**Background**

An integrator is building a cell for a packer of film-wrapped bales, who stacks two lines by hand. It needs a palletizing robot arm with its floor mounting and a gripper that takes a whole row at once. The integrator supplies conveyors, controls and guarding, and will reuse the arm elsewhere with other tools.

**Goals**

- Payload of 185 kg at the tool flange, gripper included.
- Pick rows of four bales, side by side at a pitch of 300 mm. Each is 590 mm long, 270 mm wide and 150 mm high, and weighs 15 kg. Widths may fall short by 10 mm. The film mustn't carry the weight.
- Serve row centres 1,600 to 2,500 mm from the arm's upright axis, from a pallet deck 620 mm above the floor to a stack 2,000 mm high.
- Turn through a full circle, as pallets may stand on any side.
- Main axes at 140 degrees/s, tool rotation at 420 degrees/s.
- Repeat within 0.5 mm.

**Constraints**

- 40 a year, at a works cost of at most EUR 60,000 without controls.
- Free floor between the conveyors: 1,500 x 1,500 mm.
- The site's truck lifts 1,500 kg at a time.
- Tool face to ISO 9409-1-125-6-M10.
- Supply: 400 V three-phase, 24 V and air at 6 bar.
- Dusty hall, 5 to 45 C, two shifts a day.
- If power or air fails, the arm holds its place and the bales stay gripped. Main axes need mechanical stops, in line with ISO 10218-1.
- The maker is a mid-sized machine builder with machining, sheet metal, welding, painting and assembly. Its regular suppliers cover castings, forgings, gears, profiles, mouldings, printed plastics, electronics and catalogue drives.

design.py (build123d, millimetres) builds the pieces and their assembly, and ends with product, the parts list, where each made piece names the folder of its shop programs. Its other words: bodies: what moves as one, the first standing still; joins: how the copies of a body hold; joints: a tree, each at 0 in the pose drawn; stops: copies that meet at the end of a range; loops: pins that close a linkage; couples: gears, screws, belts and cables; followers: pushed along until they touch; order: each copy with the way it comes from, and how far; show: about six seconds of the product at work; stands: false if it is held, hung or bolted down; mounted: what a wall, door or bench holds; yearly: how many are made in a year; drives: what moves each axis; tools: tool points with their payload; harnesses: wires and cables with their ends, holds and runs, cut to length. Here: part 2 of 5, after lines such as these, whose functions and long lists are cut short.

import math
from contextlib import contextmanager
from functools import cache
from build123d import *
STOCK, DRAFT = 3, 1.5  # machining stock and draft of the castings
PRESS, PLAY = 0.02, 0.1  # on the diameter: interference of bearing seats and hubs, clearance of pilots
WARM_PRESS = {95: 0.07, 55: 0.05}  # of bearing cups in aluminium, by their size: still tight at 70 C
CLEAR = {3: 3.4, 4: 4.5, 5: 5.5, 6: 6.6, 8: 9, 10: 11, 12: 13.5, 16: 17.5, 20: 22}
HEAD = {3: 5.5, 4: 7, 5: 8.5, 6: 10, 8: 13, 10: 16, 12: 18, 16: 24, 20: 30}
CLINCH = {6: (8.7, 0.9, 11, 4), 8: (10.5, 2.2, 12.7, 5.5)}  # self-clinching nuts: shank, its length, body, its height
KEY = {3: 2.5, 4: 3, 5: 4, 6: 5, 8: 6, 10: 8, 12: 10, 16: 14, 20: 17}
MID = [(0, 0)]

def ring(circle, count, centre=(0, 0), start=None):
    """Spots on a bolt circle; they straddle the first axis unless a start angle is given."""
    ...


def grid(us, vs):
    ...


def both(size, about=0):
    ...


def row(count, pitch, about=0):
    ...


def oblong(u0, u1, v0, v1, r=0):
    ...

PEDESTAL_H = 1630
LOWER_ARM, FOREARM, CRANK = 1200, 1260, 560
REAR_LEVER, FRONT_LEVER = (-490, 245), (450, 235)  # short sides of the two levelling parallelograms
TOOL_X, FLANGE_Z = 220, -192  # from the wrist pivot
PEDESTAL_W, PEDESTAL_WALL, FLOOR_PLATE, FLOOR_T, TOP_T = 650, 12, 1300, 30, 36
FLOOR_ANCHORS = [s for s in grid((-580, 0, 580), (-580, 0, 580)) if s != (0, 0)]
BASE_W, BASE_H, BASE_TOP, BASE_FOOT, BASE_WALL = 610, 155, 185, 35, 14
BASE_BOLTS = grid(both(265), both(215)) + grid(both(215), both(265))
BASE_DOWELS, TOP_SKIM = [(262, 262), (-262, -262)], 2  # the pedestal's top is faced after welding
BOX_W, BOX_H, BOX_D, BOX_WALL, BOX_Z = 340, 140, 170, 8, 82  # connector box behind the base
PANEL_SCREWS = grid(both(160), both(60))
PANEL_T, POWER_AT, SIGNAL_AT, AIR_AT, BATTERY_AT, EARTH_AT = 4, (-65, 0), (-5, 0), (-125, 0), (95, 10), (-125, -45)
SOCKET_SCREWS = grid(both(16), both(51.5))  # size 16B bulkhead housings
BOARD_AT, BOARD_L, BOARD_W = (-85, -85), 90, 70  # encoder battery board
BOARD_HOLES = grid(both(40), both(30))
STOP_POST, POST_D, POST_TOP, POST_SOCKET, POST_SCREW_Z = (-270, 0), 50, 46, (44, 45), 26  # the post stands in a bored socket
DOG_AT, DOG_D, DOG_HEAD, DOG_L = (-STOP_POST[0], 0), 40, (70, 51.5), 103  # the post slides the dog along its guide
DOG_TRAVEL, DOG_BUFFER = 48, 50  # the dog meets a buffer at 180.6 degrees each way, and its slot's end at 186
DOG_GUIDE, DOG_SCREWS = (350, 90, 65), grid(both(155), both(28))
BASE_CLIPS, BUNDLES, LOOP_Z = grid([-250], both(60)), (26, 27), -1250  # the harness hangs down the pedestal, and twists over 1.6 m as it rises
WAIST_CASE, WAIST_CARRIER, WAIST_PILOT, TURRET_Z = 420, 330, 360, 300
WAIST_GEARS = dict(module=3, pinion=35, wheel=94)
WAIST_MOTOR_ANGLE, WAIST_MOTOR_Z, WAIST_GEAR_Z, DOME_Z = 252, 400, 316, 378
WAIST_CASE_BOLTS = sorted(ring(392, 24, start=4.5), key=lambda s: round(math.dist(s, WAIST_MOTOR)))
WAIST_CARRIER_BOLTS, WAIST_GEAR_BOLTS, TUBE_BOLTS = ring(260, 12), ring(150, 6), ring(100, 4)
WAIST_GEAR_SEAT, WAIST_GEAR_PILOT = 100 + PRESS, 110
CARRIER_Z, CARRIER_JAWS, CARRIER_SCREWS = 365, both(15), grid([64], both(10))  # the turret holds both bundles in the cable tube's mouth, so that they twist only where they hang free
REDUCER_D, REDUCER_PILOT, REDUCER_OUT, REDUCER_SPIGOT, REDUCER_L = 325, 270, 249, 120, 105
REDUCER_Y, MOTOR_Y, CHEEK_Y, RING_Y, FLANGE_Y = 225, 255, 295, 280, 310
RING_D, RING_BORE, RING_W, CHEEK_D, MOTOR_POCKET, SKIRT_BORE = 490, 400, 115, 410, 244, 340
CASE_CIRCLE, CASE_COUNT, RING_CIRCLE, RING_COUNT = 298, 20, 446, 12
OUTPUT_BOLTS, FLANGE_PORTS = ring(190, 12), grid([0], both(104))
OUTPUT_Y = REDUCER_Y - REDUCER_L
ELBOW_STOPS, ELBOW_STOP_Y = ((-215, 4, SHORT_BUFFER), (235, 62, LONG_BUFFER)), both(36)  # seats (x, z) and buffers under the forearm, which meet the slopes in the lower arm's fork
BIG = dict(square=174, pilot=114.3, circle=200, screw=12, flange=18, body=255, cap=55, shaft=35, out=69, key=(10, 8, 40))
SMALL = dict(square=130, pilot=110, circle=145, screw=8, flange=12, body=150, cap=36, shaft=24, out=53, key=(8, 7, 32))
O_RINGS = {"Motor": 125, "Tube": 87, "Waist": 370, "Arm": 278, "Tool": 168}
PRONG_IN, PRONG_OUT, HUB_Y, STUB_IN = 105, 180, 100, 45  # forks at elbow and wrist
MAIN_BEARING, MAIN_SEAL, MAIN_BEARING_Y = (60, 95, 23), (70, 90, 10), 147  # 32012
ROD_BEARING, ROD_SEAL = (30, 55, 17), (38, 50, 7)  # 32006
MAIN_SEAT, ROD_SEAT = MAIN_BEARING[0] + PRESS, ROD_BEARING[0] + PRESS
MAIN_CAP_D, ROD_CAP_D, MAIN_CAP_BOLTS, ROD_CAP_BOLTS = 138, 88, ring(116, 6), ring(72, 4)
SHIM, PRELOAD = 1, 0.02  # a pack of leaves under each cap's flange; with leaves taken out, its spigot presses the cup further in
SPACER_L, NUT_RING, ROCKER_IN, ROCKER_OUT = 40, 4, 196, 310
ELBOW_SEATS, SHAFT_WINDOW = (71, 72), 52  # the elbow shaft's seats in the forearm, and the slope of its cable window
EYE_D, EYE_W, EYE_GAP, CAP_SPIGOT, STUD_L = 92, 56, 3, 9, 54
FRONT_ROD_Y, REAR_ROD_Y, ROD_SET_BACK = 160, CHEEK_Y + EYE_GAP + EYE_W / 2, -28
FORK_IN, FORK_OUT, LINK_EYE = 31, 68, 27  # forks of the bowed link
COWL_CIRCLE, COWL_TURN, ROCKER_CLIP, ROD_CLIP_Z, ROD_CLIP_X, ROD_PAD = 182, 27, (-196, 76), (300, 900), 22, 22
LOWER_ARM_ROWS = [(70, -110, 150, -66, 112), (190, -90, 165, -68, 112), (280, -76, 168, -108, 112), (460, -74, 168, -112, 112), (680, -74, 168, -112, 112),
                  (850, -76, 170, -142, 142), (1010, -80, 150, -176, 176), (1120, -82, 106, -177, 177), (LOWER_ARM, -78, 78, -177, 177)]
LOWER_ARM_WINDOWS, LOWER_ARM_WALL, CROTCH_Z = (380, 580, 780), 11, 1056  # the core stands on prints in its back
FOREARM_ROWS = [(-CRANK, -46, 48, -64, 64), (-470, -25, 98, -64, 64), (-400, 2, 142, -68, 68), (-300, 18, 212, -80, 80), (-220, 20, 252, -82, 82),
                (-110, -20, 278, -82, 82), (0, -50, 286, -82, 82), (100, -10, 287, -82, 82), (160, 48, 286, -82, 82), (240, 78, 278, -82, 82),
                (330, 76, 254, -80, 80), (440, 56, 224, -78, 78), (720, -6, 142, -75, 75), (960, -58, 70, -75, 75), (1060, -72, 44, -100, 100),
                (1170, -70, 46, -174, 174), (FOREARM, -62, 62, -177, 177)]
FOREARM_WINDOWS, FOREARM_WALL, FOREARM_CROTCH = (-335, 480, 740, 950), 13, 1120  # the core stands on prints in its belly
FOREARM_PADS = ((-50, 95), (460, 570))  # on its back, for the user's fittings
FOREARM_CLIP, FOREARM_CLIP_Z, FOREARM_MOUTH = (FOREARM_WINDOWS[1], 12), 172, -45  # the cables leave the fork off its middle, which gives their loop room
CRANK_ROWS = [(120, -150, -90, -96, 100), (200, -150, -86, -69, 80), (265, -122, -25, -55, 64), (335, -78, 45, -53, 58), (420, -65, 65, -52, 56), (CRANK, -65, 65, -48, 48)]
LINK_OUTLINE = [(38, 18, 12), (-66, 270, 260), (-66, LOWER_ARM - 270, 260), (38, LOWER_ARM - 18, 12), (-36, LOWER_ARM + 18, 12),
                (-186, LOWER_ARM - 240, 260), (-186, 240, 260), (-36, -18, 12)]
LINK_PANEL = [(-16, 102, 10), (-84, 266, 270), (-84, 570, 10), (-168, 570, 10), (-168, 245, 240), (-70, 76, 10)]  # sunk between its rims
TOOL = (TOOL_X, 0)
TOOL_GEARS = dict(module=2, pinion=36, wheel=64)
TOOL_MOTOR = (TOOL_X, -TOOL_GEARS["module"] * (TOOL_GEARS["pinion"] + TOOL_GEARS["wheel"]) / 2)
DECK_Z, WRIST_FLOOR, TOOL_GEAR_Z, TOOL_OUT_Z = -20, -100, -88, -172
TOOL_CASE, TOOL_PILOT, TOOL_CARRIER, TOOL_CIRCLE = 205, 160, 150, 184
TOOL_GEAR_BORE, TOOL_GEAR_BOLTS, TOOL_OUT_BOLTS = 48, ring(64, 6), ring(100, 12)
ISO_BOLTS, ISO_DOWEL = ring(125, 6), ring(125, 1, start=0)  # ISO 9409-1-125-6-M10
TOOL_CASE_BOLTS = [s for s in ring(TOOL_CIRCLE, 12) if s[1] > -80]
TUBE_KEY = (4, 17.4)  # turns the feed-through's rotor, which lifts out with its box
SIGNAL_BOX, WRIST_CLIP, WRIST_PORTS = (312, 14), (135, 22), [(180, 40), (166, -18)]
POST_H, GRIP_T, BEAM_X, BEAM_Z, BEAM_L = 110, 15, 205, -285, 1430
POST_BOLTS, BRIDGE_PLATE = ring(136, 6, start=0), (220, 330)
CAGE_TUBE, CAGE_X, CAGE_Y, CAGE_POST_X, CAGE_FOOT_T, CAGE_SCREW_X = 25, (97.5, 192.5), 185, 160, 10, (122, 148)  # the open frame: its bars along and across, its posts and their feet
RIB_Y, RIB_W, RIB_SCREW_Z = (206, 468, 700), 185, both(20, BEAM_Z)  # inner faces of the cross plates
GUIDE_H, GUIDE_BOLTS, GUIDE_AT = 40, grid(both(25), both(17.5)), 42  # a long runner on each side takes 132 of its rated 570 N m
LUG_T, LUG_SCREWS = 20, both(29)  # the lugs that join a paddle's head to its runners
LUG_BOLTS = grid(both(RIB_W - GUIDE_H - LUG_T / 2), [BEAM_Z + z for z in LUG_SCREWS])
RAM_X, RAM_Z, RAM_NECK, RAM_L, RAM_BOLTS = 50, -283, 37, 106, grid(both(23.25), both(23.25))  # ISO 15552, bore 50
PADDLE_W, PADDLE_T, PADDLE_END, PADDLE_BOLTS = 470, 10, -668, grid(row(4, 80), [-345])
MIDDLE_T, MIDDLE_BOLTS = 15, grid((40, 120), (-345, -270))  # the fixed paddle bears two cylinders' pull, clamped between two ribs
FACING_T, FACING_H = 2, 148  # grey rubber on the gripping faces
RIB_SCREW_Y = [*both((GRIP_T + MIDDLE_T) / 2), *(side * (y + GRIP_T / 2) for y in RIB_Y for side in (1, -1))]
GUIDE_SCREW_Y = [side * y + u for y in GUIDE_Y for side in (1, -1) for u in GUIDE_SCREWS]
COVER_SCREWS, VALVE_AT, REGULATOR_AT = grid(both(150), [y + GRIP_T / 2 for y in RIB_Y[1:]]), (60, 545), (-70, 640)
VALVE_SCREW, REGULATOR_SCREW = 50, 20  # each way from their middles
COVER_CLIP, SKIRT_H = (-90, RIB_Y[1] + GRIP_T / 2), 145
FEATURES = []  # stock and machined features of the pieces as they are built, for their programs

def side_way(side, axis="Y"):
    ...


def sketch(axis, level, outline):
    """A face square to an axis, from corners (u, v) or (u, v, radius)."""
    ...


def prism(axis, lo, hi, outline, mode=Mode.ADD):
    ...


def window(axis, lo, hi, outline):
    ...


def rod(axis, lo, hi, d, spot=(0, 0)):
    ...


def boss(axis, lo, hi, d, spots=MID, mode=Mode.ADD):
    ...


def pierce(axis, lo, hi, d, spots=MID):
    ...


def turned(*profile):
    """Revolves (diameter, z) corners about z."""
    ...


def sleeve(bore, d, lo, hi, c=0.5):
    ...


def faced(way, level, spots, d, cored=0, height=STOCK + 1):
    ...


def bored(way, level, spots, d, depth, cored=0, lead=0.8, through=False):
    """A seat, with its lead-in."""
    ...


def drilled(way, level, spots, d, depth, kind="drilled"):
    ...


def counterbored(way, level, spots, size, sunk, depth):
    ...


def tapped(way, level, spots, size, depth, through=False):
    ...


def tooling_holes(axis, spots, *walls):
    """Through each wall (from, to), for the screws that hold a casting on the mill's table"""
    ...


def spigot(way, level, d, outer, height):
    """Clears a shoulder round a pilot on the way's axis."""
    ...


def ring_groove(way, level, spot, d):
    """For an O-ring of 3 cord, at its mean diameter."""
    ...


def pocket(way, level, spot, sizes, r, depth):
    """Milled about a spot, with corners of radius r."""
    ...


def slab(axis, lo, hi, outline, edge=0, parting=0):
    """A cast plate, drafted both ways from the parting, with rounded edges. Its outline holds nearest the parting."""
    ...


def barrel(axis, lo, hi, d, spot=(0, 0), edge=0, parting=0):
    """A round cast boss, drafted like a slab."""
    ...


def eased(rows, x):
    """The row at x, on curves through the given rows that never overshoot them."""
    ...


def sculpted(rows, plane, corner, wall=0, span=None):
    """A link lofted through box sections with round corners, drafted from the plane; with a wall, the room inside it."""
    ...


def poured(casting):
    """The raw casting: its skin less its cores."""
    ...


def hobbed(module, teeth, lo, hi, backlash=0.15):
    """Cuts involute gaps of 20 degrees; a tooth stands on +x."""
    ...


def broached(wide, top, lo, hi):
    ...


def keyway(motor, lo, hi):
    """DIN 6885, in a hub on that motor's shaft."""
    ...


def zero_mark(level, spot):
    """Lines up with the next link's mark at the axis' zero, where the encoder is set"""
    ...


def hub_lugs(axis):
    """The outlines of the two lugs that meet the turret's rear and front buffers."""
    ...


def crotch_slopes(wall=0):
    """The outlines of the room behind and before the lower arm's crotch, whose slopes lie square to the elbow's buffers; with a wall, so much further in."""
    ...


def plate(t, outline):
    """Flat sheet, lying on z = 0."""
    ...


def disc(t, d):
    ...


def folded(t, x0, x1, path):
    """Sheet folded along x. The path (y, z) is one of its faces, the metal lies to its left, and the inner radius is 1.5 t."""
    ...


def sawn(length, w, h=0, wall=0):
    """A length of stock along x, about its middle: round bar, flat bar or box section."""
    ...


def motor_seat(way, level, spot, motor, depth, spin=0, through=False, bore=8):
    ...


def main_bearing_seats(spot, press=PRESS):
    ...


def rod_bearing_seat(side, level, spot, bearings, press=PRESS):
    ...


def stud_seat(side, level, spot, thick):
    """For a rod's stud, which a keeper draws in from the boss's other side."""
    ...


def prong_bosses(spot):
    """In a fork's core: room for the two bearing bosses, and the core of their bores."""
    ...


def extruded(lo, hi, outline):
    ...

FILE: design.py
@cache
def motor_flange_casting():
    with BuildPart() as skin:
        add(barrel("Y", -FLANGE_Y, STOCK - RING_Y, RING_D, edge=3, parting=-FLANGE_Y))
        add(barrel("Y", -RING_Y - 5, 16 - RING_Y, RING_BORE + 6, edge=2, parting=-FLANGE_Y))
        add(barrel("Y", -RING_Y, STOCK - REDUCER_Y, REDUCER_D + 12, edge=3, parting=-FLANGE_Y))
    return skin.part, [barrel("Y", -350, -MOTOR_Y - STOCK, MOTOR_POCKET + 8, parting=-FLANGE_Y) + barrel("Y", -300, -190, 108, parting=-FLANGE_Y)]


def make_motor_flange():
    with BuildPart() as flange:
        poured(motor_flange_casting())
        faced("+Y", -REDUCER_Y, MID, REDUCER_D + 20, cored=100)
        bored("+Y", -REDUCER_Y, MID, REDUCER_PILOT, 7, cored=100)
        spigot("+Y", -RING_Y, RING_BORE - PLAY, RING_D + 10, 18)
        tooling_holes("Y", ring(370, 4), (-FLANGE_Y, 18 - RING_Y))
        faced("-Y", -MOTOR_Y, MID, MOTOR_POCKET, cored=100)
        motor_seat("-Y", -MOTOR_Y, (0, 0), BIG, 33, through=True)
        tapped("-Y", -MOTOR_Y, FLANGE_PORTS, 10, 24, through=True)
        counterbored("-Y", -FLANGE_Y, ring(CASE_CIRCLE, CASE_COUNT), 12, 28, FLANGE_Y - REDUCER_Y)
        counterbored("-Y", -FLANGE_Y, ring(RING_CIRCLE, RING_COUNT), 16, 16, FLANGE_Y - RING_Y)
    return flange.part


@cache
def lower_arm_casting():
    along = Plane((0, 0, 0), x_dir=(0, 0, 1), z_dir=(0, 1, 0))
    with BuildPart() as skin:
        add(sculpted(LOWER_ARM_ROWS, along, 20))
        add(barrel("Y", -72, 214, 384, edge=8))
        add(barrel("Y", *both(PRONG_OUT + STOCK), 170, (0, LOWER_ARM), 3))
        for lug, span in zip(hub_lugs("shoulder"), ((-24, 110), (-62, 70))):
            add(slab("Y", *span, lug, 4))
        add(slab("Y", -4, 70, [(-128, 214, 8), (-45, 216, 8), (-45, 252, 8), (-128, 244, 8)], 4))
        add(slab("Y", -16, 16, [(-122, 130, 8), (-45, 170, 8), (-45, 230, 8), (-122, 230, 8)], 4))
    with BuildPart() as room:
        add(sculpted(LOWER_ARM_ROWS, along, 14, LOWER_ARM_WALL, (195, CROTCH_Z - 18)))
        for slope in crotch_slopes(16):
            window("Y", *both(HUB_Y + 8), slope)
        prism("Y", -52, 96, [(60, 215, 8), (85, 172, 8), (148, 112, 8), (148, 215, 8)])
        for z in LOWER_ARM_WINDOWS:
            prism("X", -135, -20, oblong(*both(38), *both(62, z), 36))
    with BuildPart() as gap:
        prism("X", -140, 190, oblong(*both(PRONG_IN + 24), CROTCH_Z, LOWER_ARM + 130, 30))
        for slope in crotch_slopes():
            prism("Y", *both(HUB_Y - 6), slope)
        prong_bosses((0, LOWER_ARM))
    with BuildPart() as hub:
        boss("Y", -120, 88, 320)
        boss("Y", 0, 150, REDUCER_SPIGOT - 8)
        boss("Y", OUTPUT_Y + STOCK, 260, SKIRT_BORE)
    return skin.part, [room.part, gap.part, hub.part]


def make_lower_arm():
    with BuildPart() as arm:
        poured(lower_arm_casting())
        faced("+Y", OUTPUT_Y, MID, REDUCER_OUT + 12, cored=104)
        bored("+Y", OUTPUT_Y, MID, REDUCER_SPIGOT, 8, cored=104)
        drilled("+Y", OUTPUT_Y, OUTPUT_BOLTS, CLEAR[16], 32)
        faced("-Y", 90, OUTPUT_BOLTS, 28)
        main_bearing_seats((0, LOWER_ARM))
        tooling_holes("Y", grid([55], (400, 660)), (113, 95), (-113, -95))
        tooling_holes("Y", ring(290, 2, start=0), (OUTPUT_Y + STOCK, 87))
        tooling_holes("Y", [(30, 1015)], (177, 158), (-177, -158))
        zero_mark(188, (0, 195))
    return arm.part


@cache
def crank_casting():
    along = Plane((0, 0, 0), x_dir=(-1, 0, 0), z_dir=(0, 0, -1))
    with BuildPart() as skin:
        add(sculpted(CRANK_ROWS, along, 14))
        add(barrel("Y", -158, -84, 376, edge=6, parting=-121))
        for lug in hub_lugs("forearm"):
            add(slab("Y", -149, -108, lug, 4, -128))
        add(barrel("Y", *both(FORK_OUT + STOCK), 110, (-CRANK, 0), 3))
    with BuildPart() as hub:
        boss("Y", -200, -OUTPUT_Y - STOCK, SKIRT_BORE)
        boss("Y", -150, -40, REDUCER_SPIGOT - 8)
    with BuildPart() as room:
        add(extruded(*both(FORK_IN), oblong(-CRANK - 100, -CRANK + 135, *both(100), 10)))
        add(sculpted(CRANK_ROWS, along, 8, 18, (225, 470)))
    return skin.part, [hub.part, room.part]


def make_crank():
    with BuildPart() as crank:
        poured(crank_casting())
        faced("-Y", -OUTPUT_Y, MID, REDUCER_OUT + 12, cored=104)
        bored("-Y", -OUTPUT_Y, MID, REDUCER_SPIGOT, 8, cored=104)
        counterbored("+Y", -84, OUTPUT_BOLTS, 16, 16, 36)
        tooling_holes("Y", ring(300, 3, start=0), (-84, -125))
        zero_mark(188, (0, -140))
        for side in (1, -1):
            rod_bearing_seat(side, FORK_OUT, (-CRANK, 0), 1)
    return crank.part


@cache
def bowed_link_casting():
    with BuildPart() as skin:
        add(slab("Y", -23, 23, LINK_OUTLINE, 8))
        add(slab("Y", -26, 26, oblong(-189, -63, *both(9, LOWER_ARM / 2), 5), 3))
        for z in (0, LOWER_ARM):
            add(barrel("Y", *both(LINK_EYE + STOCK), 96, (0, z), 3))
            for lo, hi in ((18, 30), (-30, -18)):
                add(slab("Y", lo, hi, [(x, abs(z - along), r) for x, along, r in LINK_PANEL], 3, 2 * lo), mode=Mode.SUBTRACT)
    return skin.part, []


def make_bowed_link():
    with BuildPart() as link:
        poured(bowed_link_casting())
        eyes = [(0, 0), (0, LOWER_ARM)]
        for side in (1, -1):
            faced(side_way(side), side * LINK_EYE, eyes, 104)
        bored("+Y", LINK_EYE, eyes, 32, 2 * LINK_EYE + 1)
        tooling_holes("Y", grid([-126], both(240, LOWER_ARM / 2)), (18, -18))
    return link.part


@cache
def forearm_casting():
    along = Plane((0, 0, 0), x_dir=(1, 0, 0), z_dir=(0, -1, 0))
    with BuildPart() as skin:
        add(sculpted(FOREARM_ROWS, along, 18))
        add([barrel("Y", -86, 86, 228, edge=10), barrel("Y", *both(FORK_OUT + STOCK), 110, (-CRANK, 0), 3), barrel("Y", *both(PRONG_OUT + STOCK), 148, (FOREARM, 0), 3)])
        add(barrel("Y", *both(HUB_Y + STOCK), 150, edge=3))
        add([slab("Y", -60, 60, oblong(*both(27, x), z - 1, z + 24, 4)) for x, z, _ in ELBOW_STOPS])
        add([slab("Y", -70, 70, [(x, eased(FOREARM_ROWS, x)[1] + up, 4) for x, up in ((start, -12), (end, -12), (end, 5), (start, 5))], 2) for start, end in FOREARM_PADS])
    with BuildPart() as room:
        add(sculpted(FOREARM_ROWS, along, 12, FOREARM_WALL, (-425, FOREARM_CROTCH - 22)))
        pierce("Y", -100, 100, 130)
        prism("Y", -48, 48, [(-85, -85, 80), (75, -85, 80), (100, 110, 10), (-85, 110, 10)])  # the cables turn here
        pierce("Z", FOREARM_CLIP_Z, 230, 30, [FOREARM_CLIP])
        boss("X", FOREARM_CROTCH - 60, FOREARM_CROTCH + 30, 50, [(FOREARM_MOUTH, 0)])
        for x in FOREARM_WINDOWS:
            belly = eased(FOREARM_ROWS, x)[0]
            prism("Z", belly - 70, belly + 50, oblong(*both(45, x), *both(27), 25))
        add(barrel("Y", *both(HUB_Y + 40), 54))
        prism("Z", *both(115), oblong(FOREARM_CROTCH, FOREARM + 120, *both(PRONG_IN + 30), 45))
        prong_bosses((FOREARM, 0))
    return skin.part, [room.part, extruded(*both(FORK_IN), [(-CRANK - 100, -100, 10), (-CRANK + 200, -100, 10), (-CRANK + 30, 130, 10), (-CRANK - 100, 130, 10)])]


def make_forearm():
    with BuildPart() as arm:
        poured(forearm_casting())
        for side, d in zip((-1, 1), ELBOW_SEATS):
            faced(side_way(side), side * HUB_Y, MID, 160)
            bored(side_way(side), side * HUB_Y, MID, d, 54, cored=44)
            rod_bearing_seat(side, FORK_OUT, (-CRANK, 0), 1, WARM_PRESS[ROD_BEARING[1]])
        main_bearing_seats((FOREARM, 0), WARM_PRESS[MAIN_BEARING[1]])
        tapped("-Z", FOREARM_CLIP_Z, [FOREARM_CLIP], 6, 14)
        for x, z, _ in ELBOW_STOPS:
            tapped("-Z", z - 1, grid([x], ELBOW_STOP_Y), 10, 37, through=True)
        tooling_holes("Y", [(-60, 215), (130, 215), (850, 40)], (83, 55), (-83, -55))
    return arm.part


@cache
def rocker_casting():
    (rx, rz), (fx, fz), parting = REAR_LEVER, FRONT_LEVER, 250
    with BuildPart() as skin:
        add(slab("Y", 238, 286, [(rx - 28, rz - 42, 12), (0, -150, 110), (fx + 26, fz - 36, 12), (fx - 14, fz + 42, 12), (0, 92, 420), (rx + 18, rz + 46, 12)], 7, parting))
        for hollow in ([(125, 108, 12), (118, -18, 12), (385, 160, 12), (362, 212, 12)], [(-255, 150, 12), (-255, 70, 12), (-415, 180, 12), (-395, 215, 12)]):
            add(slab("Y", 254, 300, hollow, 5, 300), mode=Mode.SUBTRACT)
        add(barrel("Y", ROCKER_IN - STOCK, 260, 146, edge=3, parting=parting))
        add(barrel("Y", 242, ROCKER_OUT + STOCK, 206, edge=3, parting=parting))
        add(barrel("Y", CHEEK_Y - 75, CHEEK_Y + STOCK, 120, REAR_LEVER, 6, parting))
        add(barrel("Y", FRONT_ROD_Y + EYE_W / 2 + EYE_GAP - STOCK, 291, 104, FRONT_LEVER, 6, parting))
    return skin.part, [barrel("Y", 160, 345, d, spot, parting=parting) for d, spot in ((86, (0, 0)), (26, REAR_LEVER), (26, FRONT_LEVER))]


def make_rocker():
    with BuildPart() as rocker:
        poured(rocker_casting())
        faced("-Y", ROCKER_IN, MID, 152, cored=76)
        faced("+Y", ROCKER_OUT, MID, 212, cored=76)
        bored("+Y", ROCKER_OUT, MID, MAIN_BEARING[1] - WARM_PRESS[MAIN_BEARING[1]], 10 + NUT_RING + 2 * MAIN_BEARING[2] + SPACER_L, cored=76)
        bored("-Y", ROCKER_IN, MID, MAIN_SEAL[1], 18, cored=76)
        tapped("+Y", ROCKER_OUT, MAIN_CAP_BOLTS + ring(COWL_CIRCLE, 3, start=-COWL_TURN), 6, 15)
        faced("+Y", 284, [ROCKER_CLIP], 60)
        tapped("+Y", 284, [ROCKER_CLIP], 6, 15)
        stud_seat(1, CHEEK_Y, REAR_LEVER, 75)
        stud_seat(-1, FRONT_ROD_Y + EYE_W / 2 + EYE_GAP, FRONT_LEVER, 100)
        tooling_holes("Y", [(250, 120), (-310, 150)], (254, 237))
    return rocker.part


def rod_casting(length, deep, wide, sides, pads=(), offset=0):
    with BuildPart() as skin:
        add(slab("Y", *both(wide / 2), oblong(*both(deep / 2, offset), 2 if offset else 10, length - (2 if offset else 10), 10), 8))
        for z, side in zip((0, length), sides):
            add(barrel("Y", *both(EYE_W / 2, STOCK * side), EYE_D, (0, z), 3))
        for z in pads:
            add(slab("Y", -12, ROD_PAD + 2, [(-10, z - 60, 6), (ROD_CLIP_X + 18, z - 18, 10), (ROD_CLIP_X + 18, z + 18, 10), (-10, z + 60, 6)], 3))
    return skin.part, []


@cache
def rear_rod_casting():
    """Its bar is set back, to pass the rocker's hub when the arm leans right back."""
    return rod_casting(LOWER_ARM, 44, 36, (1, 1), ROD_CLIP_Z, ROD_SET_BACK)


@cache
def front_rod_casting():
    return rod_casting(FOREARM, 42, 28, (-1, 1))


def make_rear_rod():
    with BuildPart() as link:
        poured(rear_rod_casting())
        for z in (0, LOWER_ARM):
            rod_bearing_seat(1, EYE_W / 2, (0, z), 2)
        tooling_holes("Y", grid([ROD_SET_BACK], both(170, LOWER_ARM / 2)), (18, -18))
        faced("+Y", ROD_PAD, grid([ROD_CLIP_X], ROD_CLIP_Z), 140)
        tapped("+Y", ROD_PAD, grid([ROD_CLIP_X], ROD_CLIP_Z), 6, 15)
    return link.part


def make_front_rod():
    with BuildPart() as link:
        poured(front_rod_casting())
        rod_bearing_seat(-1, EYE_W / 2, (0, 0), 2)
        rod_bearing_seat(1, EYE_W / 2, (0, FOREARM), 2)
        tooling_holes("Y", grid([0], row(4, 320, FOREARM / 2)), (14, -14))
    return link.part


@cache
def wrist_housing_casting():
    fx, fz = FRONT_LEVER
    with BuildPart() as lever:
        add(slab("Y", 72, 98, [(10, -10, 8), (120, -60, 8), (318, -60, 20), (fx + 34, fz - 22, 8), (fx - 14, fz + 36, 8), (10, 30, 8)], 4, 85))
        add(extruded(60, 110, [(60, 14, 8), (305, -6, 14), (fx - 14, fz - 52, 8), (fx - 48, fz - 14, 8)]), mode=Mode.SUBTRACT)
        # the front strut is deep, as the rod pulls beside the lever's plane
        add(slab("Y", 70.5, 122, [(232, -84, 10), (312, -84, 24), (fx + 38, fz - 26, 8), (fx - 12, fz, 8), (288, -26, 16), (232, -26, 10)], 5, 90))
        add(barrel("Y", 60, FRONT_ROD_Y - EYE_W / 2, 108, FRONT_LEVER, 6, 85))
    with BuildPart() as skin:
        add(barrel("Z", WRIST_FLOOR - STOCK, DECK_Z + STOCK, 232, TOOL, 3, -60))
        add(slab("Z", WRIST_FLOOR + 2, DECK_Z + 2, oblong(*both(72, TOOL_X), -172, -40, 24), 4, -60))
        add(slab("Y", -92, 92, [(0, -56, 8), (135, -94, 8), (165, -60, 8), (150, -24, 8), (70, -24, 30), (0, 30, 8)], 6))
        add(barrel("Y", *both(HUB_Y + STOCK), 116, edge=3))
        add(lever.part)
    with BuildPart() as room:
        add(barrel("Z", -140, -58, 144, TOOL, 3, -103))
        add(barrel("Z", -92, 30, 102, TOOL_MOTOR, 3, -60))
    neck = extruded(-70, 70, oblong(52, 112, -140, -46, 10))
    return skin.part, [room.part, neck, rod("Y", *both(HUB_Y + 20), 54), rod("Y", 30, 160, 24, FRONT_LEVER)]


def make_wrist_housing():
    with BuildPart() as housing:
        poured(wrist_housing_casting())
        faced("-Z", WRIST_FLOOR, [TOOL], 240, cored=128, height=STOCK)
        bored("-Z", WRIST_FLOOR, [TOOL], TOOL_PILOT, 4, cored=134)
        tapped("-Z", WRIST_FLOOR, [(TOOL_X + u, v) for u, v in TOOL_CASE_BOLTS], 8, 20)
        faced("+Z", DECK_Z, [TOOL_MOTOR], 196, cored=94)
        motor_seat("+Z", DECK_Z, TOOL_MOTOR, SMALL, 18)
        faced("+Z", DECK_Z, [TOOL], 64)
        bored("+Z", DECK_Z, [TOOL], ROD_SEAL[1], 7)
        bored("+Z", DECK_Z, [TOOL], 42, 40, lead=0)
        faced("+Z", DECK_Z, [SIGNAL_BOX], 76)
        faced("+Z", DECK_Z, [WRIST_CLIP], 36)
        tapped("+Z", DECK_Z, [WRIST_CLIP, *grid(SIGNAL_BOX[:1], both(25, SIGNAL_BOX[1]))], 6, 15)
        faced("+Z", DECK_Z, WRIST_PORTS, 22)
        tapped("+Z", DECK_Z, WRIST_PORTS, 10, 38, through=True)
        for side in (1, -1):
            faced(side_way(side), side * HUB_Y, MID, 124)
            bored(side_way(side), side * HUB_Y, MID, 60, STUB_IN + 2)
        stud_seat(1, FRONT_ROD_Y - EYE_W / 2 - EYE_GAP, FRONT_LEVER, 69)
        tooling_holes("Z", grid([85], both(50)), (-22, -47))
        tooling_holes("Y", [(250, 146)], (98, 71))
        tooling_holes("Y", [(405, 120)], (122, 70))
        tooling_holes("Y", [(82, -62)], (92, 69), (-92, -69))
    return housing.part


# ======== the arm's turned pieces
def make_pivot_stub():
    start, end = HUB_Y - STUB_IN, MAIN_BEARING_Y + MAIN_BEARING[2]
    with BuildPart() as stub:
        turned((40, start), (58, start), (60.08, start + 2), (60.08, HUB_Y), (70, HUB_Y), (70, MAIN_BEARING_Y - 2), (69, MAIN_BEARING_Y), (MAIN_SEAT, MAIN_BEARING_Y),
               (MAIN_SEAT, end - 1), (58, end), (38, end), (36, end - 1), (36, start + 2))
    return stub.part


def make_rocker_shaft():
    """Runs through the forearm and both prongs. The wrist's cables go in at its end, past M60 x 2 and a land for the seal, and out by the window."""
    nut, end, land, tail = ROCKER_OUT - 10, ROCKER_OUT + 8, MAIN_BEARING_Y, -MAIN_BEARING_Y - MAIN_BEARING[2]
    first, second = (d + 0.1 for d in ELBOW_SEATS)
    with BuildPart() as shaft:
        turned((38, tail), (58, tail), (MAIN_SEAT, tail + 1), (MAIN_SEAT, -land), (69, -land), (70, 2 - land), (70, -HUB_Y - 2), (first, -HUB_Y), (first, 44), (second, 46), (second, HUB_Y),
               (78, HUB_Y), (78, HUB_Y + 4), (70, HUB_Y + 4), (70, land - 2), (69, land), (MAIN_SEAT, land), (MAIN_SEAT, nut - 6), (57, nut - 6), (57, nut - 1), (60, nut - 1), (60, nut + 11),
               (55, nut + 12.5), (55, end - 1.5), (54, end), (44, end), (36, end - 4), (36, tail + 1))
        FEATURES.append(dict(kind="slot", way="+X", level=first / 2, spots=grid([0], both(25)), d=34, depth=first / 2))
        window("X", 0, 40, oblong(*both(17), *both(42), 17))
    return shaft.part


def make_rocker_spacer():
    """Its ends are stepped down, clear of the bearings' cages."""
    with BuildPart() as spacer:
        turned((61, 0), (67, 0), (67, 3), (70, 4.5), (70, SPACER_L - 4.5), (67, SPACER_L - 3), (67, SPACER_L), (61, SPACER_L), (60.2, SPACER_L - 0.4), (60.2, 0.4))
    return spacer.part


def make_nut_ring():
    with BuildPart() as washer:
        sleeve(60.2, 67, 0, NUT_RING, 0.3)
    return washer.part


def bearing_cap(d, *inside, deep=10):
    end = -deep - PRELOAD
    with BuildPart() as cap:
        turned((84, end), (93.85, end), (94.85, end + 1), (94.85, SHIM), (d, SHIM), (d, 10), (d - 4, 12), *inside)
        counterbored("+Z", 12, MAIN_CAP_BOLTS, 6, 6, 12 - SHIM)
    return cap.part


def make_elbow_cap():
    return bearing_cap(160, (0, 12), (0, 3), (84, 3))


def make_wrist_cap():
    return bearing_cap(MAIN_CAP_D, (0, 12), (0, 3), (84, 3))


def make_ring_cover(deep=10):
    return bearing_cap(MAIN_CAP_D, (91, 12), (90, 11), (90, 2), (84, 2), deep=deep)


def make_rocker_cover():
    return make_ring_cover(10 + NUT_RING)


def make_rod_cap():
    end = -CAP_SPIGOT - PRELOAD
    with BuildPart() as cap:
        turned((48, end), (53.9, end), (54.9, end + 1), (54.9, SHIM), (ROD_CAP_D, SHIM), (ROD_CAP_D, 8), (ROD_CAP_D - 2, 9), (0, 9), (0, 6), (48, 6))
        counterbored("+Z", 9, ROD_CAP_BOLTS, 5, 4, 9 - SHIM)
    return cap.part


def shim_pack(bearing, d, size, bolts):
    """Leaves of 0.025 to 0.5, picked to the measured gap; drawn and cut as one"""
    with BuildPart() as pack:
        disc(SHIM, d)
        pierce("Z", 0, SHIM, bearing[1] + 0.5)
        pierce("Z", 0, SHIM, CLEAR[size], bolts)
    return pack.part


def make_main_shim():
    return shim_pack(MAIN_BEARING, MAIN_CAP_D, 6, MAIN_CAP_BOLTS)


def make_rod_shim():
    return shim_pack(ROD_BEARING, ROD_CAP_D, 5, ROD_CAP_BOLTS)


def make_rod_stud():
    with BuildPart() as stud:
        turned((0, -STUD_L), (29, -STUD_L), (30.05, 2 - STUD_L), (30.05, 0), (38, 0), (38, 12.5), (36, 13.5), (36, 16), (ROD_SEAT, 16), (ROD_SEAT, 48.5), (29, 49.5), (0, 49.5))
        tapped("-Z", -STUD_L, MID, 10, 22)
        tapped("+Z", 49.5, MID, 10, 22)
    return stud.part


def make_link_pin():
    with BuildPart() as pin:
        turned((0, -58), (29, -58), (ROD_SEAT, -57), (ROD_SEAT, -26), (31.4, -26), (32.05, -25), (32.05, 25), (31.4, 26), (ROD_SEAT, 26), (ROD_SEAT, 57), (29, 58), (0, 58))
    return pin.part


def make_link_spacer():
    with BuildPart() as spacer:
        sleeve(30.2, ROD_SEAL[0], LINK_EYE, FORK_OUT - CAP_SPIGOT - ROD_BEARING[2])
    return spacer.part


def make_keeper(d=44, t=5):
    with BuildPart() as keeper:
        sleeve(CLEAR[10], d, 0, t, 0.3)
    return keeper.part


def make_bearing_keeper():
    """Bears on the cone alone, inside its cage."""
    return make_keeper(36, 4)


def make_cable_tube():
    with BuildPart() as tube:
        turned((80, 172), (118, 172), (118, 180), (80, 180), (80, DOME_Z), (79, DOME_Z + 2), (76, DOME_Z + 2), (70, DOME_Z - 3), (70, 177))
        drilled("-Z", 172, TUBE_BOLTS, CLEAR[6], 8)
    return tube.part


def make_tool_tube():
    with BuildPart() as tube:
        sleeve(32, ROD_SEAL[0], -140, DECK_Z + 2, 1)
        broached(*TUBE_KEY, -140, DECK_Z + 2)
    return tube.part


def pinion(gears, motor, top, wide, keeper):
    d, bore, hub = gears["module"] * (gears["pinion"] + 2), motor["shaft"], motor["shaft"] + 25
    with BuildPart() as gear:
        turned((48, 0), (d - 1, 0), (d, 0.5), (d, wide - 0.5), (d - 1, wide), (hub, wide), (hub, top - 1), (hub - 2, top), (bore + 1, top), (bore, top - 0.5), (bore, keeper), (48, keeper))
        hobbed(gears["module"], gears["pinion"], 0, wide)
        keyway(motor, keeper, top)
    return gear.part


def make_waist_pinion():
    return pinion(WAIST_GEARS, BIG, WAIST_MOTOR_Z - 6 - WAIST_GEAR_Z, 28, 14)


def make_tool_pinion():
    return pinion(TOOL_GEARS, SMALL, DECK_Z - 6 - TOOL_GEAR_Z, 22, 14)


def make_waist_gear():
    d = WAIST_GEARS["module"] * (WAIST_GEARS["wheel"] + 2)
    with BuildPart() as gear:
        turned((111, 0), (d - 1, 0), (d, 0.5), (d, 25.5), (d - 1, 26), (108, 26), (108, 29), (WAIST_GEAR_SEAT, 29), (WAIST_GEAR_SEAT, 41), (99, 42), (84, 42), (84, 5),
               (WAIST_GEAR_PILOT, 5), (WAIST_GEAR_PILOT, 0.5))
        hobbed(WAIST_GEARS["module"], WAIST_GEARS["wheel"], 0, 26)
        counterbored("+Z", 26, WAIST_GEAR_BOLTS, 8, 9, 26)
        tooling_holes("Z", ring(220, 3), (26, 0))
    return gear.part

def make_tool_gear():
    with BuildPart() as gear:
        sleeve(TOOL_GEAR_BORE, TOOL_GEARS["module"] * (TOOL_GEARS["wheel"] + 2), 0, 20)
        hobbed(TOOL_GEARS["module"], TOOL_GEARS["wheel"], 0, 20)
        counterbored("+Z", 20, TOOL_GEAR_BOLTS, 6, 10, 20)
    return gear.part


def make_tool_flange():
    """ISO 9409-1-125-6-M10, with its 80 H7 recess and 10 H7 dowel hole."""
    top = TOOL_OUT_Z - FLANGE_Z
    with BuildPart() as flange:
        turned((81, 0), (158, 0), (160, 1), (160, top - 1), (158, top), (61, top), (60, top - 0.5), (60, top - 5), (32, top - 5), (32, 8), (80, 8), (80, 0.5))
        counterbored("-Z", 0, TOOL_OUT_BOLTS, 8, 9, top)
        tapped("-Z", 0, ISO_BOLTS, 10, top, through=True)
        drilled("-Z", 0, ISO_DOWEL, 10, top, "reamed")
    return flange.part


def make_stop_post():
    """Its spigot takes the blow; the screw only holds it down."""
    d, end = POST_SOCKET[0] - PLAY / 2, 1 - POST_SOCKET[1]
    with BuildPart() as post:
        turned((CLEAR[12], end), (d - 2, end), (d, end + 1), (d, 0), (POST_D, 0), (POST_D, POST_TOP - 2), (POST_D - 4, POST_TOP), (20, POST_TOP), (20, POST_SCREW_Z), (CLEAR[12], POST_SCREW_Z))
    return post.part


def make_stop_dog():
    """Its head is shut in between the guide's floor and the turret, so it can't tip."""
    d, high = DOG_HEAD
    with BuildPart() as dog:
        turned((0, high - DOG_L), (DOG_D - 3, high - DOG_L), (DOG_D, high - DOG_L + 1.5), (DOG_D, 0), (d - 2, 0), (d, 1), (d, high - 1), (d - 2, high), (0, high))
    return dog.part


def make_dog_guide():
    (long, _, high), (d, head) = DOG_GUIDE, DOG_HEAD
    room, deep = DOG_TRAVEL + d / 2 + DOG_BUFFER, head + 0.5
    with BuildPart() as guide:
        sawn(*DOG_GUIDE)
        pocket("+Z", high / 2, (0, 0), (2 * room, d + 0.4), 10, deep)
        pocket("-Z", -high / 2, (0, 0), (2 * DOG_TRAVEL + DOG_D + DOG_BUFFER, DOG_D + 1), DOG_D / 2, high - head)
        counterbored("-Z", -high / 2, DOG_SCREWS, 16, 17, high)
        for side in (1, -1):
            tapped(side_way(side, "X"), side * long / 2, [(0, (high - deep) / 2)], 10, long / 2 - room, through=True)
    return guide.part


# ======== covers and pedestal
def make_cable_cowl():
    """Turns the wrist's cables from the rocker's arm into its shaft."""
    with BuildPart() as cowl:
        revolve(sketch("Y", 0, [(101, 0), (101, 5), (82, 5), (74, 72, 30), (0, 72), (0, 68), (70.4, 68, 26), (78.6, 0)]), Axis.Z)
        window("X", -110, -35, oblong(*both(24), -30, 58, 22))
        pierce("Z", 0, 5, CLEAR[6], ring(COWL_CIRCLE, 3, start=0))
    return cowl.part


def make_connector_panel():
    with BuildPart() as panel:
        plate(PANEL_T, oblong(*both(BOX_W / 2 + 2), *both(BOX_H / 2 + 2), 13))
        pierce("Z", 0, PANEL_T, CLEAR[6], PANEL_SCREWS)
        for u, v in (POWER_AT, SIGNAL_AT):
            window("Z", 0, PANEL_T, oblong(*both(17.5, u), *both(43, v), 2))
            tapped("+Z", PANEL_T, [(u + du, v + dv) for du, dv in SOCKET_SCREWS], 4, PANEL_T, through=True)
        pierce("Z", 0, PANEL_T, CLEAR[6], [EARTH_AT])
        pierce("Z", 0, PANEL_T, 20, [AIR_AT, BATTERY_AT])
        tapped("+Z", PANEL_T, grid(both(52, BATTERY_AT[0]), [BATTERY_AT[1]]), 4, PANEL_T, through=True)
    return panel.part


def make_battery_board():
    with BuildPart() as board:
        prism("Z", 0, 1.6, oblong(*both(BOARD_L / 2), *both(BOARD_W / 2)))
        pierce("Z", 0, 1.6, 3.2, BOARD_HOLES)
    return board.part


def make_floor_plate():
    with BuildPart() as floor:
        plate(FLOOR_T, oblong(*both(FLOOR_PLATE / 2), *both(FLOOR_PLATE / 2), 15))
        pierce("Z", 0, FLOOR_T, 400)
        drilled("+Z", FLOOR_T, FLOOR_ANCHORS, CLEAR[20], FLOOR_T)
    return floor.part


def make_pedestal_wall():
    half, high = (PEDESTAL_W - PEDESTAL_WALL) / 2, PEDESTAL_H + TOP_SKIM - FLOOR_T - TOP_T
    with BuildPart() as wall:
        plate(PEDESTAL_WALL, oblong(*both(half), 0, high))
        window("Z", 0, PEDESTAL_WALL, oblong(*both(120), 70, 170, 30))
    return wall.part


def make_pedestal_top():
    with BuildPart() as top:
        plate(TOP_T, oblong(*both(PEDESTAL_W / 2 + 10), *both(PEDESTAL_W / 2 + 10), 10))
        pierce("Z", 0, TOP_T, 400)  # the harness hangs a loop through it
        face = TOP_T - TOP_SKIM
        faced("+Z", face, MID, 840, cored=390, height=TOP_SKIM)
        tapped("+Z", face, BASE_BOLTS, 20, face, through=True)
        drilled("+Z", face, BASE_DOWELS, 12, 20, "reamed")
        tooling_holes("Z", grid(both(316), both(316)), (TOP_T, 0))
    return top.part


# ======== gripper
def make_gripper_post():
    with BuildPart() as post:
        turned((72, -POST_H), (160, -POST_H), (160, 16 - POST_H), (96, 16 - POST_H), (96, -15), (160, -15), (160, 0), (79.95, 0), (79.95, 5), (78.95, 6), (72, 6))
        drilled("+Z", 0, ISO_BOLTS, CLEAR[10], 15)
        drilled("+Z", 0, ISO_DOWEL, 10, 15, "reamed")
        drilled("-Z", -POST_H, ISO_BOLTS, 18, 16)  # lets the flange screws and their driver through
        tapped("-Z", -POST_H, POST_BOLTS, 10, 16, through=True)
    return post.part


def make_bridge_plate():
    with BuildPart() as bridge:
        plate(GRIP_T, oblong(*both(BRIDGE_PLATE[0] / 2), *both(BRIDGE_PLATE[1] / 2), 10))
        pierce("Z", 0, GRIP_T, 72)
        drilled("+Z", GRIP_T, POST_BOLTS, CLEAR[10], GRIP_T)
    return bridge.part


def make_cage_bar(length):
    return make_bar(length, CAGE_TUBE, CAGE_TUBE, 2.5)


def make_cage_foot():
    """Lies under a post of the open frame, and reaches out over the rib."""
    with BuildPart() as foot:
        plate(CAGE_FOOT_T, oblong(CAGE_SCREW_X[0] - 13, CAGE_POST_X + 20, CAGE_Y - 20, RIB_Y[0] + GRIP_T + 5, 4))
        drilled("+Z", CAGE_FOOT_T, grid(CAGE_SCREW_X, [RIB_Y[0] + GRIP_T / 2]), CLEAR[8], CAGE_FOOT_T)
    return foot.part


def rib_features(ram=None):
    for side in (1, -1):
        tapped(side_way(side, "X"), side * RIB_W, grid(RIB_SCREW_Z, [GRIP_T / 2]), 8, 22)
    if ram:
        pierce("Z", 0, GRIP_T, 40.5, [(ram, RAM_Z)])
        drilled("+Z", GRIP_T, [(ram + u, RAM_Z + v) for u, v in RAM_BOLTS], CLEAR[8], GRIP_T)


def make_bridge_rib():
    with BuildPart() as rib:
        plate(GRIP_T, oblong(*both(RIB_W), *both(40, BEAM_Z)))
        tapped("+Y", BEAM_Z + 40, grid([side * x for x in CAGE_SCREW_X for side in (1, -1)], [GRIP_T / 2]), 8, 18)
        rib_features(RAM_X)
    return rib.part


def make_outer_rib():
    with BuildPart() as rib:
        plate(GRIP_T, oblong(*both(RIB_W), *both(40, BEAM_Z)))
        tapped("+Y", BEAM_Z + 40, grid((*both(150), -COVER_CLIP[0]), [GRIP_T / 2]), 6, 16)
        rib_features(-RAM_X)
    return rib.part


def make_end_rib():
    with BuildPart() as rib:
        plate(GRIP_T, oblong(*both(RIB_W), *both(40, BEAM_Z)))
        window("Z", 0, GRIP_T, oblong(*both(138), *both(24, BEAM_Z), 12))  # keeps the gripper light
        tapped("+Y", BEAM_Z + 40, grid(both(150), [GRIP_T / 2]), 6, 16)
        rib_features()
    return rib.part


def make_middle_rib():
    """The two face each other, and each one's screws go into the other."""
    with BuildPart() as rib:
        plate(GRIP_T, oblong(*both(RIB_W), BEAM_Z - 75, BEAM_Z + 35))
        window("Z", 0, GRIP_T, oblong(*both(95), *both(20, BEAM_Z - 22.5), 12))
        drilled("+Z", GRIP_T, MIDDLE_BOLTS, CLEAR[8], GRIP_T)
        tapped("+Z", GRIP_T, [(-x, z) for x, z in MIDDLE_BOLTS], 8, GRIP_T, through=True)
        rib_features()
    return rib.part


def make_paddle_head():
    with BuildPart() as head:
        plate(GRIP_T, oblong(*both(RIB_W - GUIDE_H - 0.5), BEAM_Z - 75, BEAM_Z + 38, 4))
        window("Z", 0, GRIP_T, oblong(*both(38, -RAM_X), RAM_Z - 37, 0, 5))  # passes the other cylinder
        window("Z", 0, GRIP_T, oblong(*both(120), BEAM_Z + 30, 0, 5))  # passes the screws under the cover
        drilled("+Z", GRIP_T, LUG_BOLTS, CLEAR[8], GRIP_T)
        drilled("+Z", GRIP_T, [(RAM_X, RAM_Z)], 16.5, GRIP_T)
        tapped("+Z", GRIP_T, PADDLE_BOLTS, 8, GRIP_T, through=True)
    return head.part


def make_runner_lug():
    with BuildPart() as lug:
        plate(LUG_T, [(0, -38), (GUIDE_AT + 38, -38, 10), (GUIDE_AT + 38, 38, 10), (0, 38)])
        counterbored("+Z", LUG_T, [(GUIDE_AT + u, v) for u, v in GUIDE_BOLTS], 6, 7, LUG_T)
        tapped("-X", 0, grid(LUG_SCREWS, [LUG_T / 2]), 8, 18)
    return lug.part


def paddle_slots(t, *levels):
    for x, z in grid(row(5, 96), levels):
        window("Z", 0, t, oblong(*both(24, x), PADDLE_END + z, PADDLE_END + z + 102, 8))


def make_paddle_facing():
    with BuildPart() as facing:
        plate(FACING_T, oblong(*both(PADDLE_W / 2), PADDLE_END, PADDLE_END + FACING_H, 10))
        paddle_slots(FACING_T, 25)
    return facing.part


def paddle_blade(t, bolts, *top):
    half, shoulder = PADDLE_W / 2, BEAM_Z - 60
    with BuildPart() as paddle:
        plate(t, [(side * x, *rest) for side in (1, -1) for x, *rest in [(half, PADDLE_END, 10), (half, shoulder, 10), *top][::side]])
        paddle_slots(t, 25, 150)
        drilled("+Z", t, bolts, CLEAR[8], t)
    return paddle.part


def make_paddle():
    return paddle_blade(PADDLE_T, PADDLE_BOLTS, (170, BEAM_Z - 40))


def make_middle_paddle():
    return paddle_blade(MIDDLE_T, [(side * x, z) for x, z in MIDDLE_BOLTS for side in (1, -1)], (170, BEAM_Z - 40, 8), (170, BEAM_Z + 35, 8))


def slotted_section(w, h):
    """The outline of a machine-building profile, with a slot every 40."""
    corners = []
    for turn, (along, out) in enumerate([(w, h), (h, w)] * 2):
        side = [(-along / 2, 0)] + [(u + du, dv) for u in row(along // 40, 40) for du, dv in ((-4, 0), (-4, 4), (-9, 4), (-4, 12), (4, 12), (9, 4), (4, 4), (4, 0))]
        corners += [tuple(round(c, 3) for c in Vector(u, v - out / 2).rotate(Axis.Z, 90 * turn))[:2] for u, v in side]
    return corners


def profile_bar(length, w, h):
    hollow = [(u, v) for u, v, _ in oblong(*both(w / 2 - 5 if w < h else 24), *both(7 if w < h else 24))]
    FEATURES.append(dict(kind="sawn", length=length, outline=slotted_section(w, h), hollow=hollow))
    prism("X", *both(length / 2), slotted_section(w, h))
    window("X", *both(length / 2), hollow)


def make_gripper_beam():
    with BuildPart() as beam:
        profile_bar(BEAM_L, 40, 80)
        drilled("+Y", 20, grid(RIB_SCREW_Y, both(20)), CLEAR[8], 40)
        drilled("+Y", 20, grid(GUIDE_SCREW_Y, [0]), CLEAR[6], 40)
    return beam.part


def make_gripper_cover():
    top = BEAM_Z + 40
    with BuildPart() as cover:
        folded(2, *both(228), [(RIB_Y[1] - 4, top), (BEAM_L / 2 + 10, top), (BEAM_L / 2 + 10, top - SKIRT_H)])
        for side in (1, -1):
            window("Y", BEAM_L / 2, BEAM_L / 2 + 20, [(side * 228, top - SKIRT_H + 45), (side * 228, top - SKIRT_H), (side * 195, top - SKIRT_H)])
        pierce("Z", top, top + 2, CLEAR[6], [*COVER_SCREWS, COVER_CLIP])
        pierce("Z", top, top + 2, CLEAR[5], grid(both(VALVE_SCREW, VALVE_AT[0]), VALVE_AT[1:]) + grid(both(REGULATOR_SCREW, REGULATOR_AT[0]), REGULATOR_AT[1:]))
    return cover.part


# ======== bought parts
def make_screw(size, length, high=None):
    high = high or size
    with BuildPart() as screw:
        turned((0, -length), (size, -length), (size, 0), (HEAD[size], 0), (HEAD[size], high), (0, high))
        window("Z", 0.45 * high, high, ring(KEY[size] / math.cos(math.pi / 6), 6))
    return screw.part


def make_ring(bore, d, length, start=0):
    with BuildPart() as part:
        turned((bore, start), (d, start), (d, start + length), (bore, start + length))
    return part.part


def make_nut(size, flats, high):
    with BuildPart() as nut:
        prism("Z", 0, high, ring(flats / math.cos(math.pi / 6), 6))
        pierce("Z", 0, high, size)
    return nut.part


def make_clinch_nut(size):
    shank, deep, d, high = CLINCH[size]
    with BuildPart() as nut:
        turned((size, -deep), (shank, -deep), (shank, 0), (d, 0), (d, high), (size, high))
    return nut.part


def make_o_ring(bore, cord):
    with BuildPart() as seal:
        Torus((bore + cord) / 2, cord / 2)
    return seal.part


def make_lip_seal(bore, d, wide):
    with BuildPart() as seal:
        turned((bore + 1, 0), (d, 0), (d, wide), (d - 3, wide), (d - 3, 2), (bore + 5, 2), (bore + 4, wide - 1), (bore, wide - 1), (bore, wide - 3))
    return seal.part


def make_bearing_cup(bore, d, wide):
    """Its back lies on z = wide."""
    with BuildPart() as cup:
        turned((d - 0.14 * (d - bore), 0.24 * wide), (d, 0.24 * wide), (d, wide), (d - 0.38 * (d - bore), wide))
    return cup.part


def make_bearing_cone(bore, d, wide):
    """With its cage of rollers; its back lies on z = 0."""
    with BuildPart() as cone:
        rib = bore + 0.5 * (d - bore)
        turned((bore, 0), (rib, 0), (rib, 0.14 * wide), (d - 0.14 * (d - bore) - 0.08, 0.24 * wide), (d - 0.35 * (d - bore) - 0.08, 0.905 * wide), (rib - 5, 0.85 * wide), (rib - 5, wide), (bore, wide))
    return cone.part


def octagon(flats):
    return [(u, v, 6) for u, v in ring(flats / math.cos(math.pi / 8), 8)]


def make_servo_stator(m):
    """Flange, wound stator and end shields; the power socket looks along +x."""
    half, top = m["square"] / 2, m["body"]
    with BuildPart() as stator:
        prism("Z", 0, m["flange"], oblong(*both(half), *both(half), 0.11 * m["square"]))
        prism("Z", m["flange"], top, octagon(m["square"] - 2))
        boss("Z", -4, 0, m["pilot"])
        prism("X", half - 5, half + 14, oblong(*both(20), *both(20, top - 34), 5))
        pierce("Z", -4, top, m["shaft"] + 10.1)
        pierce("Z", 30, 0.68 * top, 0.55 * m["square"])
        pierce("Z", 0.76 * top, top, 0.75 * m["square"])
        pierce("Z", 0, m["flange"], CLEAR[m["screw"]], ring(m["circle"], 4))
    return stator.part


def make_servo_rotor(m):
    wide, high, long = m["key"]
    with BuildPart() as rotor:
        boss("Z", -m["out"], -6, m["shaft"])
        boss("Z", -6, m["body"] + 8, m["shaft"] + 10)
        boss("Z", 30.1, 0.68 * m["body"] - 0.1, 0.55 * m["square"] - 1.5)
        prism("X", m["shaft"] / 2 + 3 - high, m["shaft"] / 2 + 3, oblong(*both(wide / 2), 3 - m["out"], 3 - m["out"] + long, 3))
        pierce("Z", -m["out"], 24 - m["out"], 10)
    return rotor.part


def make_servo_brake(m):
    return make_ring(m["shaft"] + 10.2, 0.75 * m["square"], 0.24 * m["body"])


def make_servo_encoder(m):
    """The encoder under its cap; the socket looks along +x."""
    with BuildPart() as cap:
        prism("Z", 0, 0.45 * m["cap"], octagon(m["square"] - 12))
        add(barrel("Z", 0, m["cap"], 0.62 * m["square"], edge=6))
        prism("X", 0, m["square"] / 2 + 2, oblong(*both(13), 2, 28, 4))
        boss("Z", 0, 0.45 * m["cap"] + 4, 8, ring(0.78 * m["square"], 4))  # the cap's screws
        pierce("Z", 0, 9, m["shaft"] + 11)
    return cap.part


def make_arm_reducer_case():
    with BuildPart() as case:
        turned((54.1, -6), (REDUCER_PILOT - PLAY, -6), (REDUCER_PILOT - PLAY, 0), (REDUCER_D, 0), (REDUCER_D, 90), (REDUCER_OUT + 0.1, 90),
               (REDUCER_OUT + 0.1, 80), (272.1, 80), (272.1, 10), (54.1, 10))
        tapped("-Z", 0, ring(CASE_CIRCLE, CASE_COUNT), 12, 28, through=True)
        ring_groove("-Z", 0, (0, 0), O_RINGS["Arm"])
    return case.part


def make_arm_reducer_carrier():
    with BuildPart() as carrier:
        turned((60.2, 10.1), (272, 10.1), (272, 79.9), (REDUCER_OUT, 79.9), (REDUCER_OUT, REDUCER_L), (REDUCER_SPIGOT - PLAY, REDUCER_L),
               (REDUCER_SPIGOT - PLAY, REDUCER_L + 6), (0, REDUCER_L + 6), (0, 70.1), (60.2, 70.1))
        tapped("+Z", REDUCER_L, OUTPUT_BOLTS, 16, 34, through=True)
    return carrier.part


def make_arm_reducer_input():
    with BuildPart() as gear:
        turned((BIG["shaft"], -5), (54, -5), (54, 10.1), (60, 10.1), (60, 70), (0, 70), (0, 52), (BIG["shaft"], 52))
        keyway(BIG, -5, 52)
    return gear.part


def make_waist_reducer_case():
    with BuildPart() as case:
        turned((WAIST_CARRIER + 0.1, 195), (WAIST_CASE, 195), (WAIST_CASE, TURRET_Z), (WAIST_PILOT - PLAY, TURRET_Z), (WAIST_PILOT - PLAY, TURRET_Z + 4), (WAIST_CARRIER + 0.1, TURRET_Z + 4),
               (WAIST_CARRIER + 0.1, 280), (356.1, 280), (356.1, 215), (WAIST_CARRIER + 0.1, 215))
        tapped("+Z", TURRET_Z, WAIST_CASE_BOLTS, 12, 28, through=True)
        ring_groove("+Z", TURRET_Z, (0, 0), O_RINGS["Waist"])
    return case.part


def make_waist_reducer_carrier():
    with BuildPart() as carrier:
        turned((80.1, 180), (170 - PLAY, 180), (170 - PLAY, BASE_TOP), (WAIST_CARRIER, BASE_TOP), (WAIST_CARRIER, 215.1), (356, 215.1), (356, 279.9), (WAIST_CARRIER, 279.9),
               (WAIST_CARRIER, 298), (130.1, 298), (130.1, 259.9), (80.1, 259.9))
        counterbored("+Z", 298, WAIST_CARRIER_BOLTS, 16, 18, 113)
        tapped("-Z", 180, TUBE_BOLTS, 6, 16, through=True)
        ring_groove("-Z", 180, (0, 0), O_RINGS["Tube"])
    return carrier.part


def make_waist_reducer_input():
    with BuildPart() as gear:
        turned((84, 260), (130, 260), (130, 300), (170, 300), (170, WAIST_GEAR_Z), (109.95, WAIST_GEAR_Z), (109.95, WAIST_GEAR_Z + 4), (84, WAIST_GEAR_Z + 4))
        tapped("+Z", WAIST_GEAR_Z, WAIST_GEAR_BOLTS, 8, 16, through=True)
    return gear.part


def make_tool_reducer_case():
    with BuildPart() as case:
        turned((TOOL_CARRIER + 0.1, -168), (TOOL_CASE, -168), (TOOL_CASE, WRIST_FLOOR), (TOOL_PILOT - PLAY, WRIST_FLOOR), (TOOL_PILOT - PLAY, WRIST_FLOOR + 3), (TOOL_CARRIER + 0.1, WRIST_FLOOR + 3),
               (TOOL_CARRIER + 0.1, -112), (162.1, -112), (162.1, -155), (TOOL_CARRIER + 0.1, -155))
        counterbored("-Z", -168, TOOL_CASE_BOLTS, 8, 24, 68)
        ring_groove("+Z", WRIST_FLOOR, (0, 0), O_RINGS["Tool"])
    return case.part


def make_tool_reducer_carrier():
    with BuildPart() as carrier:
        turned((32, TOOL_OUT_Z - 4), (59.95, TOOL_OUT_Z - 4), (59.95, TOOL_OUT_Z), (TOOL_CARRIER, TOOL_OUT_Z), (TOOL_CARRIER, -154.9), (162, -154.9), (162, -112.1), (TOOL_CARRIER, -112.1),
               (TOOL_CARRIER, -103), (60.1, -103), (60.1, -109.9), (70.1, -109.9), (70.1, -120.1), (ROD_SEAL[0] - PRESS, -120.1), (ROD_SEAL[0] - PRESS, -140), (32, -140))
        tapped("-Z", TOOL_OUT_Z, TOOL_OUT_BOLTS, 8, 22, through=True)
    return carrier.part


def make_tool_reducer_input():
    with BuildPart() as gear:
        turned((41, -120), (70, -120), (70, -110), (60, -110), (60, -101), (80, -101), (80, TOOL_GEAR_Z), (47.95, TOOL_GEAR_Z), (47.95, TOOL_GEAR_Z + 8), (41, TOOL_GEAR_Z + 8))
        tapped("+Z", TOOL_GEAR_Z, TOOL_GEAR_BOLTS, 6, 13, through=True)
    return gear.part


def make_gear_bearing(outer):
    """The ring of balls is drawn on the inner ring, and runs in the outer ring's groove."""
    bore, d = (110.1, 125) if outer else (100, 110)
    race = [((bore if outer else d) + grow, z) for grow, z in ((0, 3), (5, 6.5), (0, 10))]
    with BuildPart() as bearing:
        turned((bore, 0), (d, 0), *race * (not outer), (d, 13), (bore, 13), *race[::-1] * outer)
    return bearing.part


def make_harness_carrier():
    """The cables go one by one through a slot into their jaw, which they fill; an arm reaches over the cable tube's rim, and is screwed to the turret."""
    with BuildPart() as carrier:
        boss("Z", *both(12, CARRIER_Z), 64)
        for y, bundle in zip(CARRIER_JAWS, BUNDLES):
            pierce("Z", *both(12, CARRIER_Z), bundle, [(0, y)])
            window("Z", *both(12, CARRIER_Z), oblong(*both(7), *sorted((y, 3 * y))))
        prism("Y", *both(10), [(21, CARRIER_Z), (30, CARRIER_Z), (30, DOME_Z + 6, 2), (56, DOME_Z + 6), (56, DOME_Z + 15, 3), (21, DOME_Z + 15, 11)])
        prism("Z", DOME_Z, DOME_Z + 10, oblong(52, 72, *both(18), 6))
        pierce("Z", DOME_Z, DOME_Z + 10, CLEAR[6], CARRIER_SCREWS)
    return carrier.part


def make_tube_bush():
    with BuildPart() as bush:  # keeps the harness off the cable tube's rim
        turned((67, -25), (69, -25), (70.05, -23), (70.05, 0), (80, 0), (80, 3), (72, 3), (68.5, 1), (67, -3))
    return bush.part


def make_buffer(high, d=40):
    with BuildPart() as buffer:
        turned((0, -20), (10, -20), (10, 0), (d, 0), (d, high - 5), (d - 6, high), (0, high))
    return buffer.part


def make_grease_nipple():
    with BuildPart() as nipple:
        turned((0, -10), (10, -10), (10, 4), (5, 7), (5, 9), (6.5, 11), (4, 14), (0, 14))
        prism("Z", 0, 4, ring(13, 6))
    return nipple.part


def make_grease_plug():
    with BuildPart() as plug:
        turned((0, -10), (10, -10), (10, 0), (14, 0), (14, 3), (0, 3))
        window("Z", -2, 3, ring(5.8, 6))
    return plug.part


def make_clip(bundle):
    """A rubber-lined P-clip; its screw stands at the origin, and the bundle runs along x."""
    with BuildPart() as clip:
        prism("Z", 0, 2, oblong(*both(7.5), -8, bundle / 2 + 9))
        boss("X", *both(7.5), bundle + 5, [(bundle / 2 + 9, bundle / 2 + 3)])
        pierce("X", *both(7.5), bundle, [(bundle / 2 + 9, bundle / 2 + 3)])
        pierce("Z", 0, 2, CLEAR[6])
    return clip.part


def make_clip_standoff():
    with BuildPart() as standoff:
        prism("Z", 0, 80, ring(15, 6))
        boss("Z", -10, 0, 6)
        tapped("+Z", 80, MID, 6, 14, through=True)
    return standoff.part


def make_bulkhead_socket():
    with BuildPart() as socket:
        prism("Z", 0, 4, oblong(*both(22), *both(56.5), 4))
        prism("Z", 4, 28, oblong(*both(21), *both(46.5), 5))
        prism("Z", -14, 0, oblong(*both(17), *both(42), 2))
        window("Z", 16, 28, oblong(*both(17), *both(42), 2))
        pierce("Z", 0, 4, CLEAR[4], SOCKET_SCREWS)
    return socket.part


def make_air_bulkhead():
    with BuildPart() as union:
        turned((7, -22), (19.8, -22), (19.8, 0), (24, 0), (24, 5), (18, 5), (18, 18), (7, 18))
    return union.part


def make_battery_box():
    with BuildPart() as box:
        prism("Z", 0, 4, oblong(*both(58), *both(42), 5))
        prism("Z", 4, 66, oblong(*both(42), *both(42), 16))
        boss("Z", -8, 0, 14)
        pierce("Z", 0, 4, CLEAR[4], grid(both(52), [0]))
    return box.part
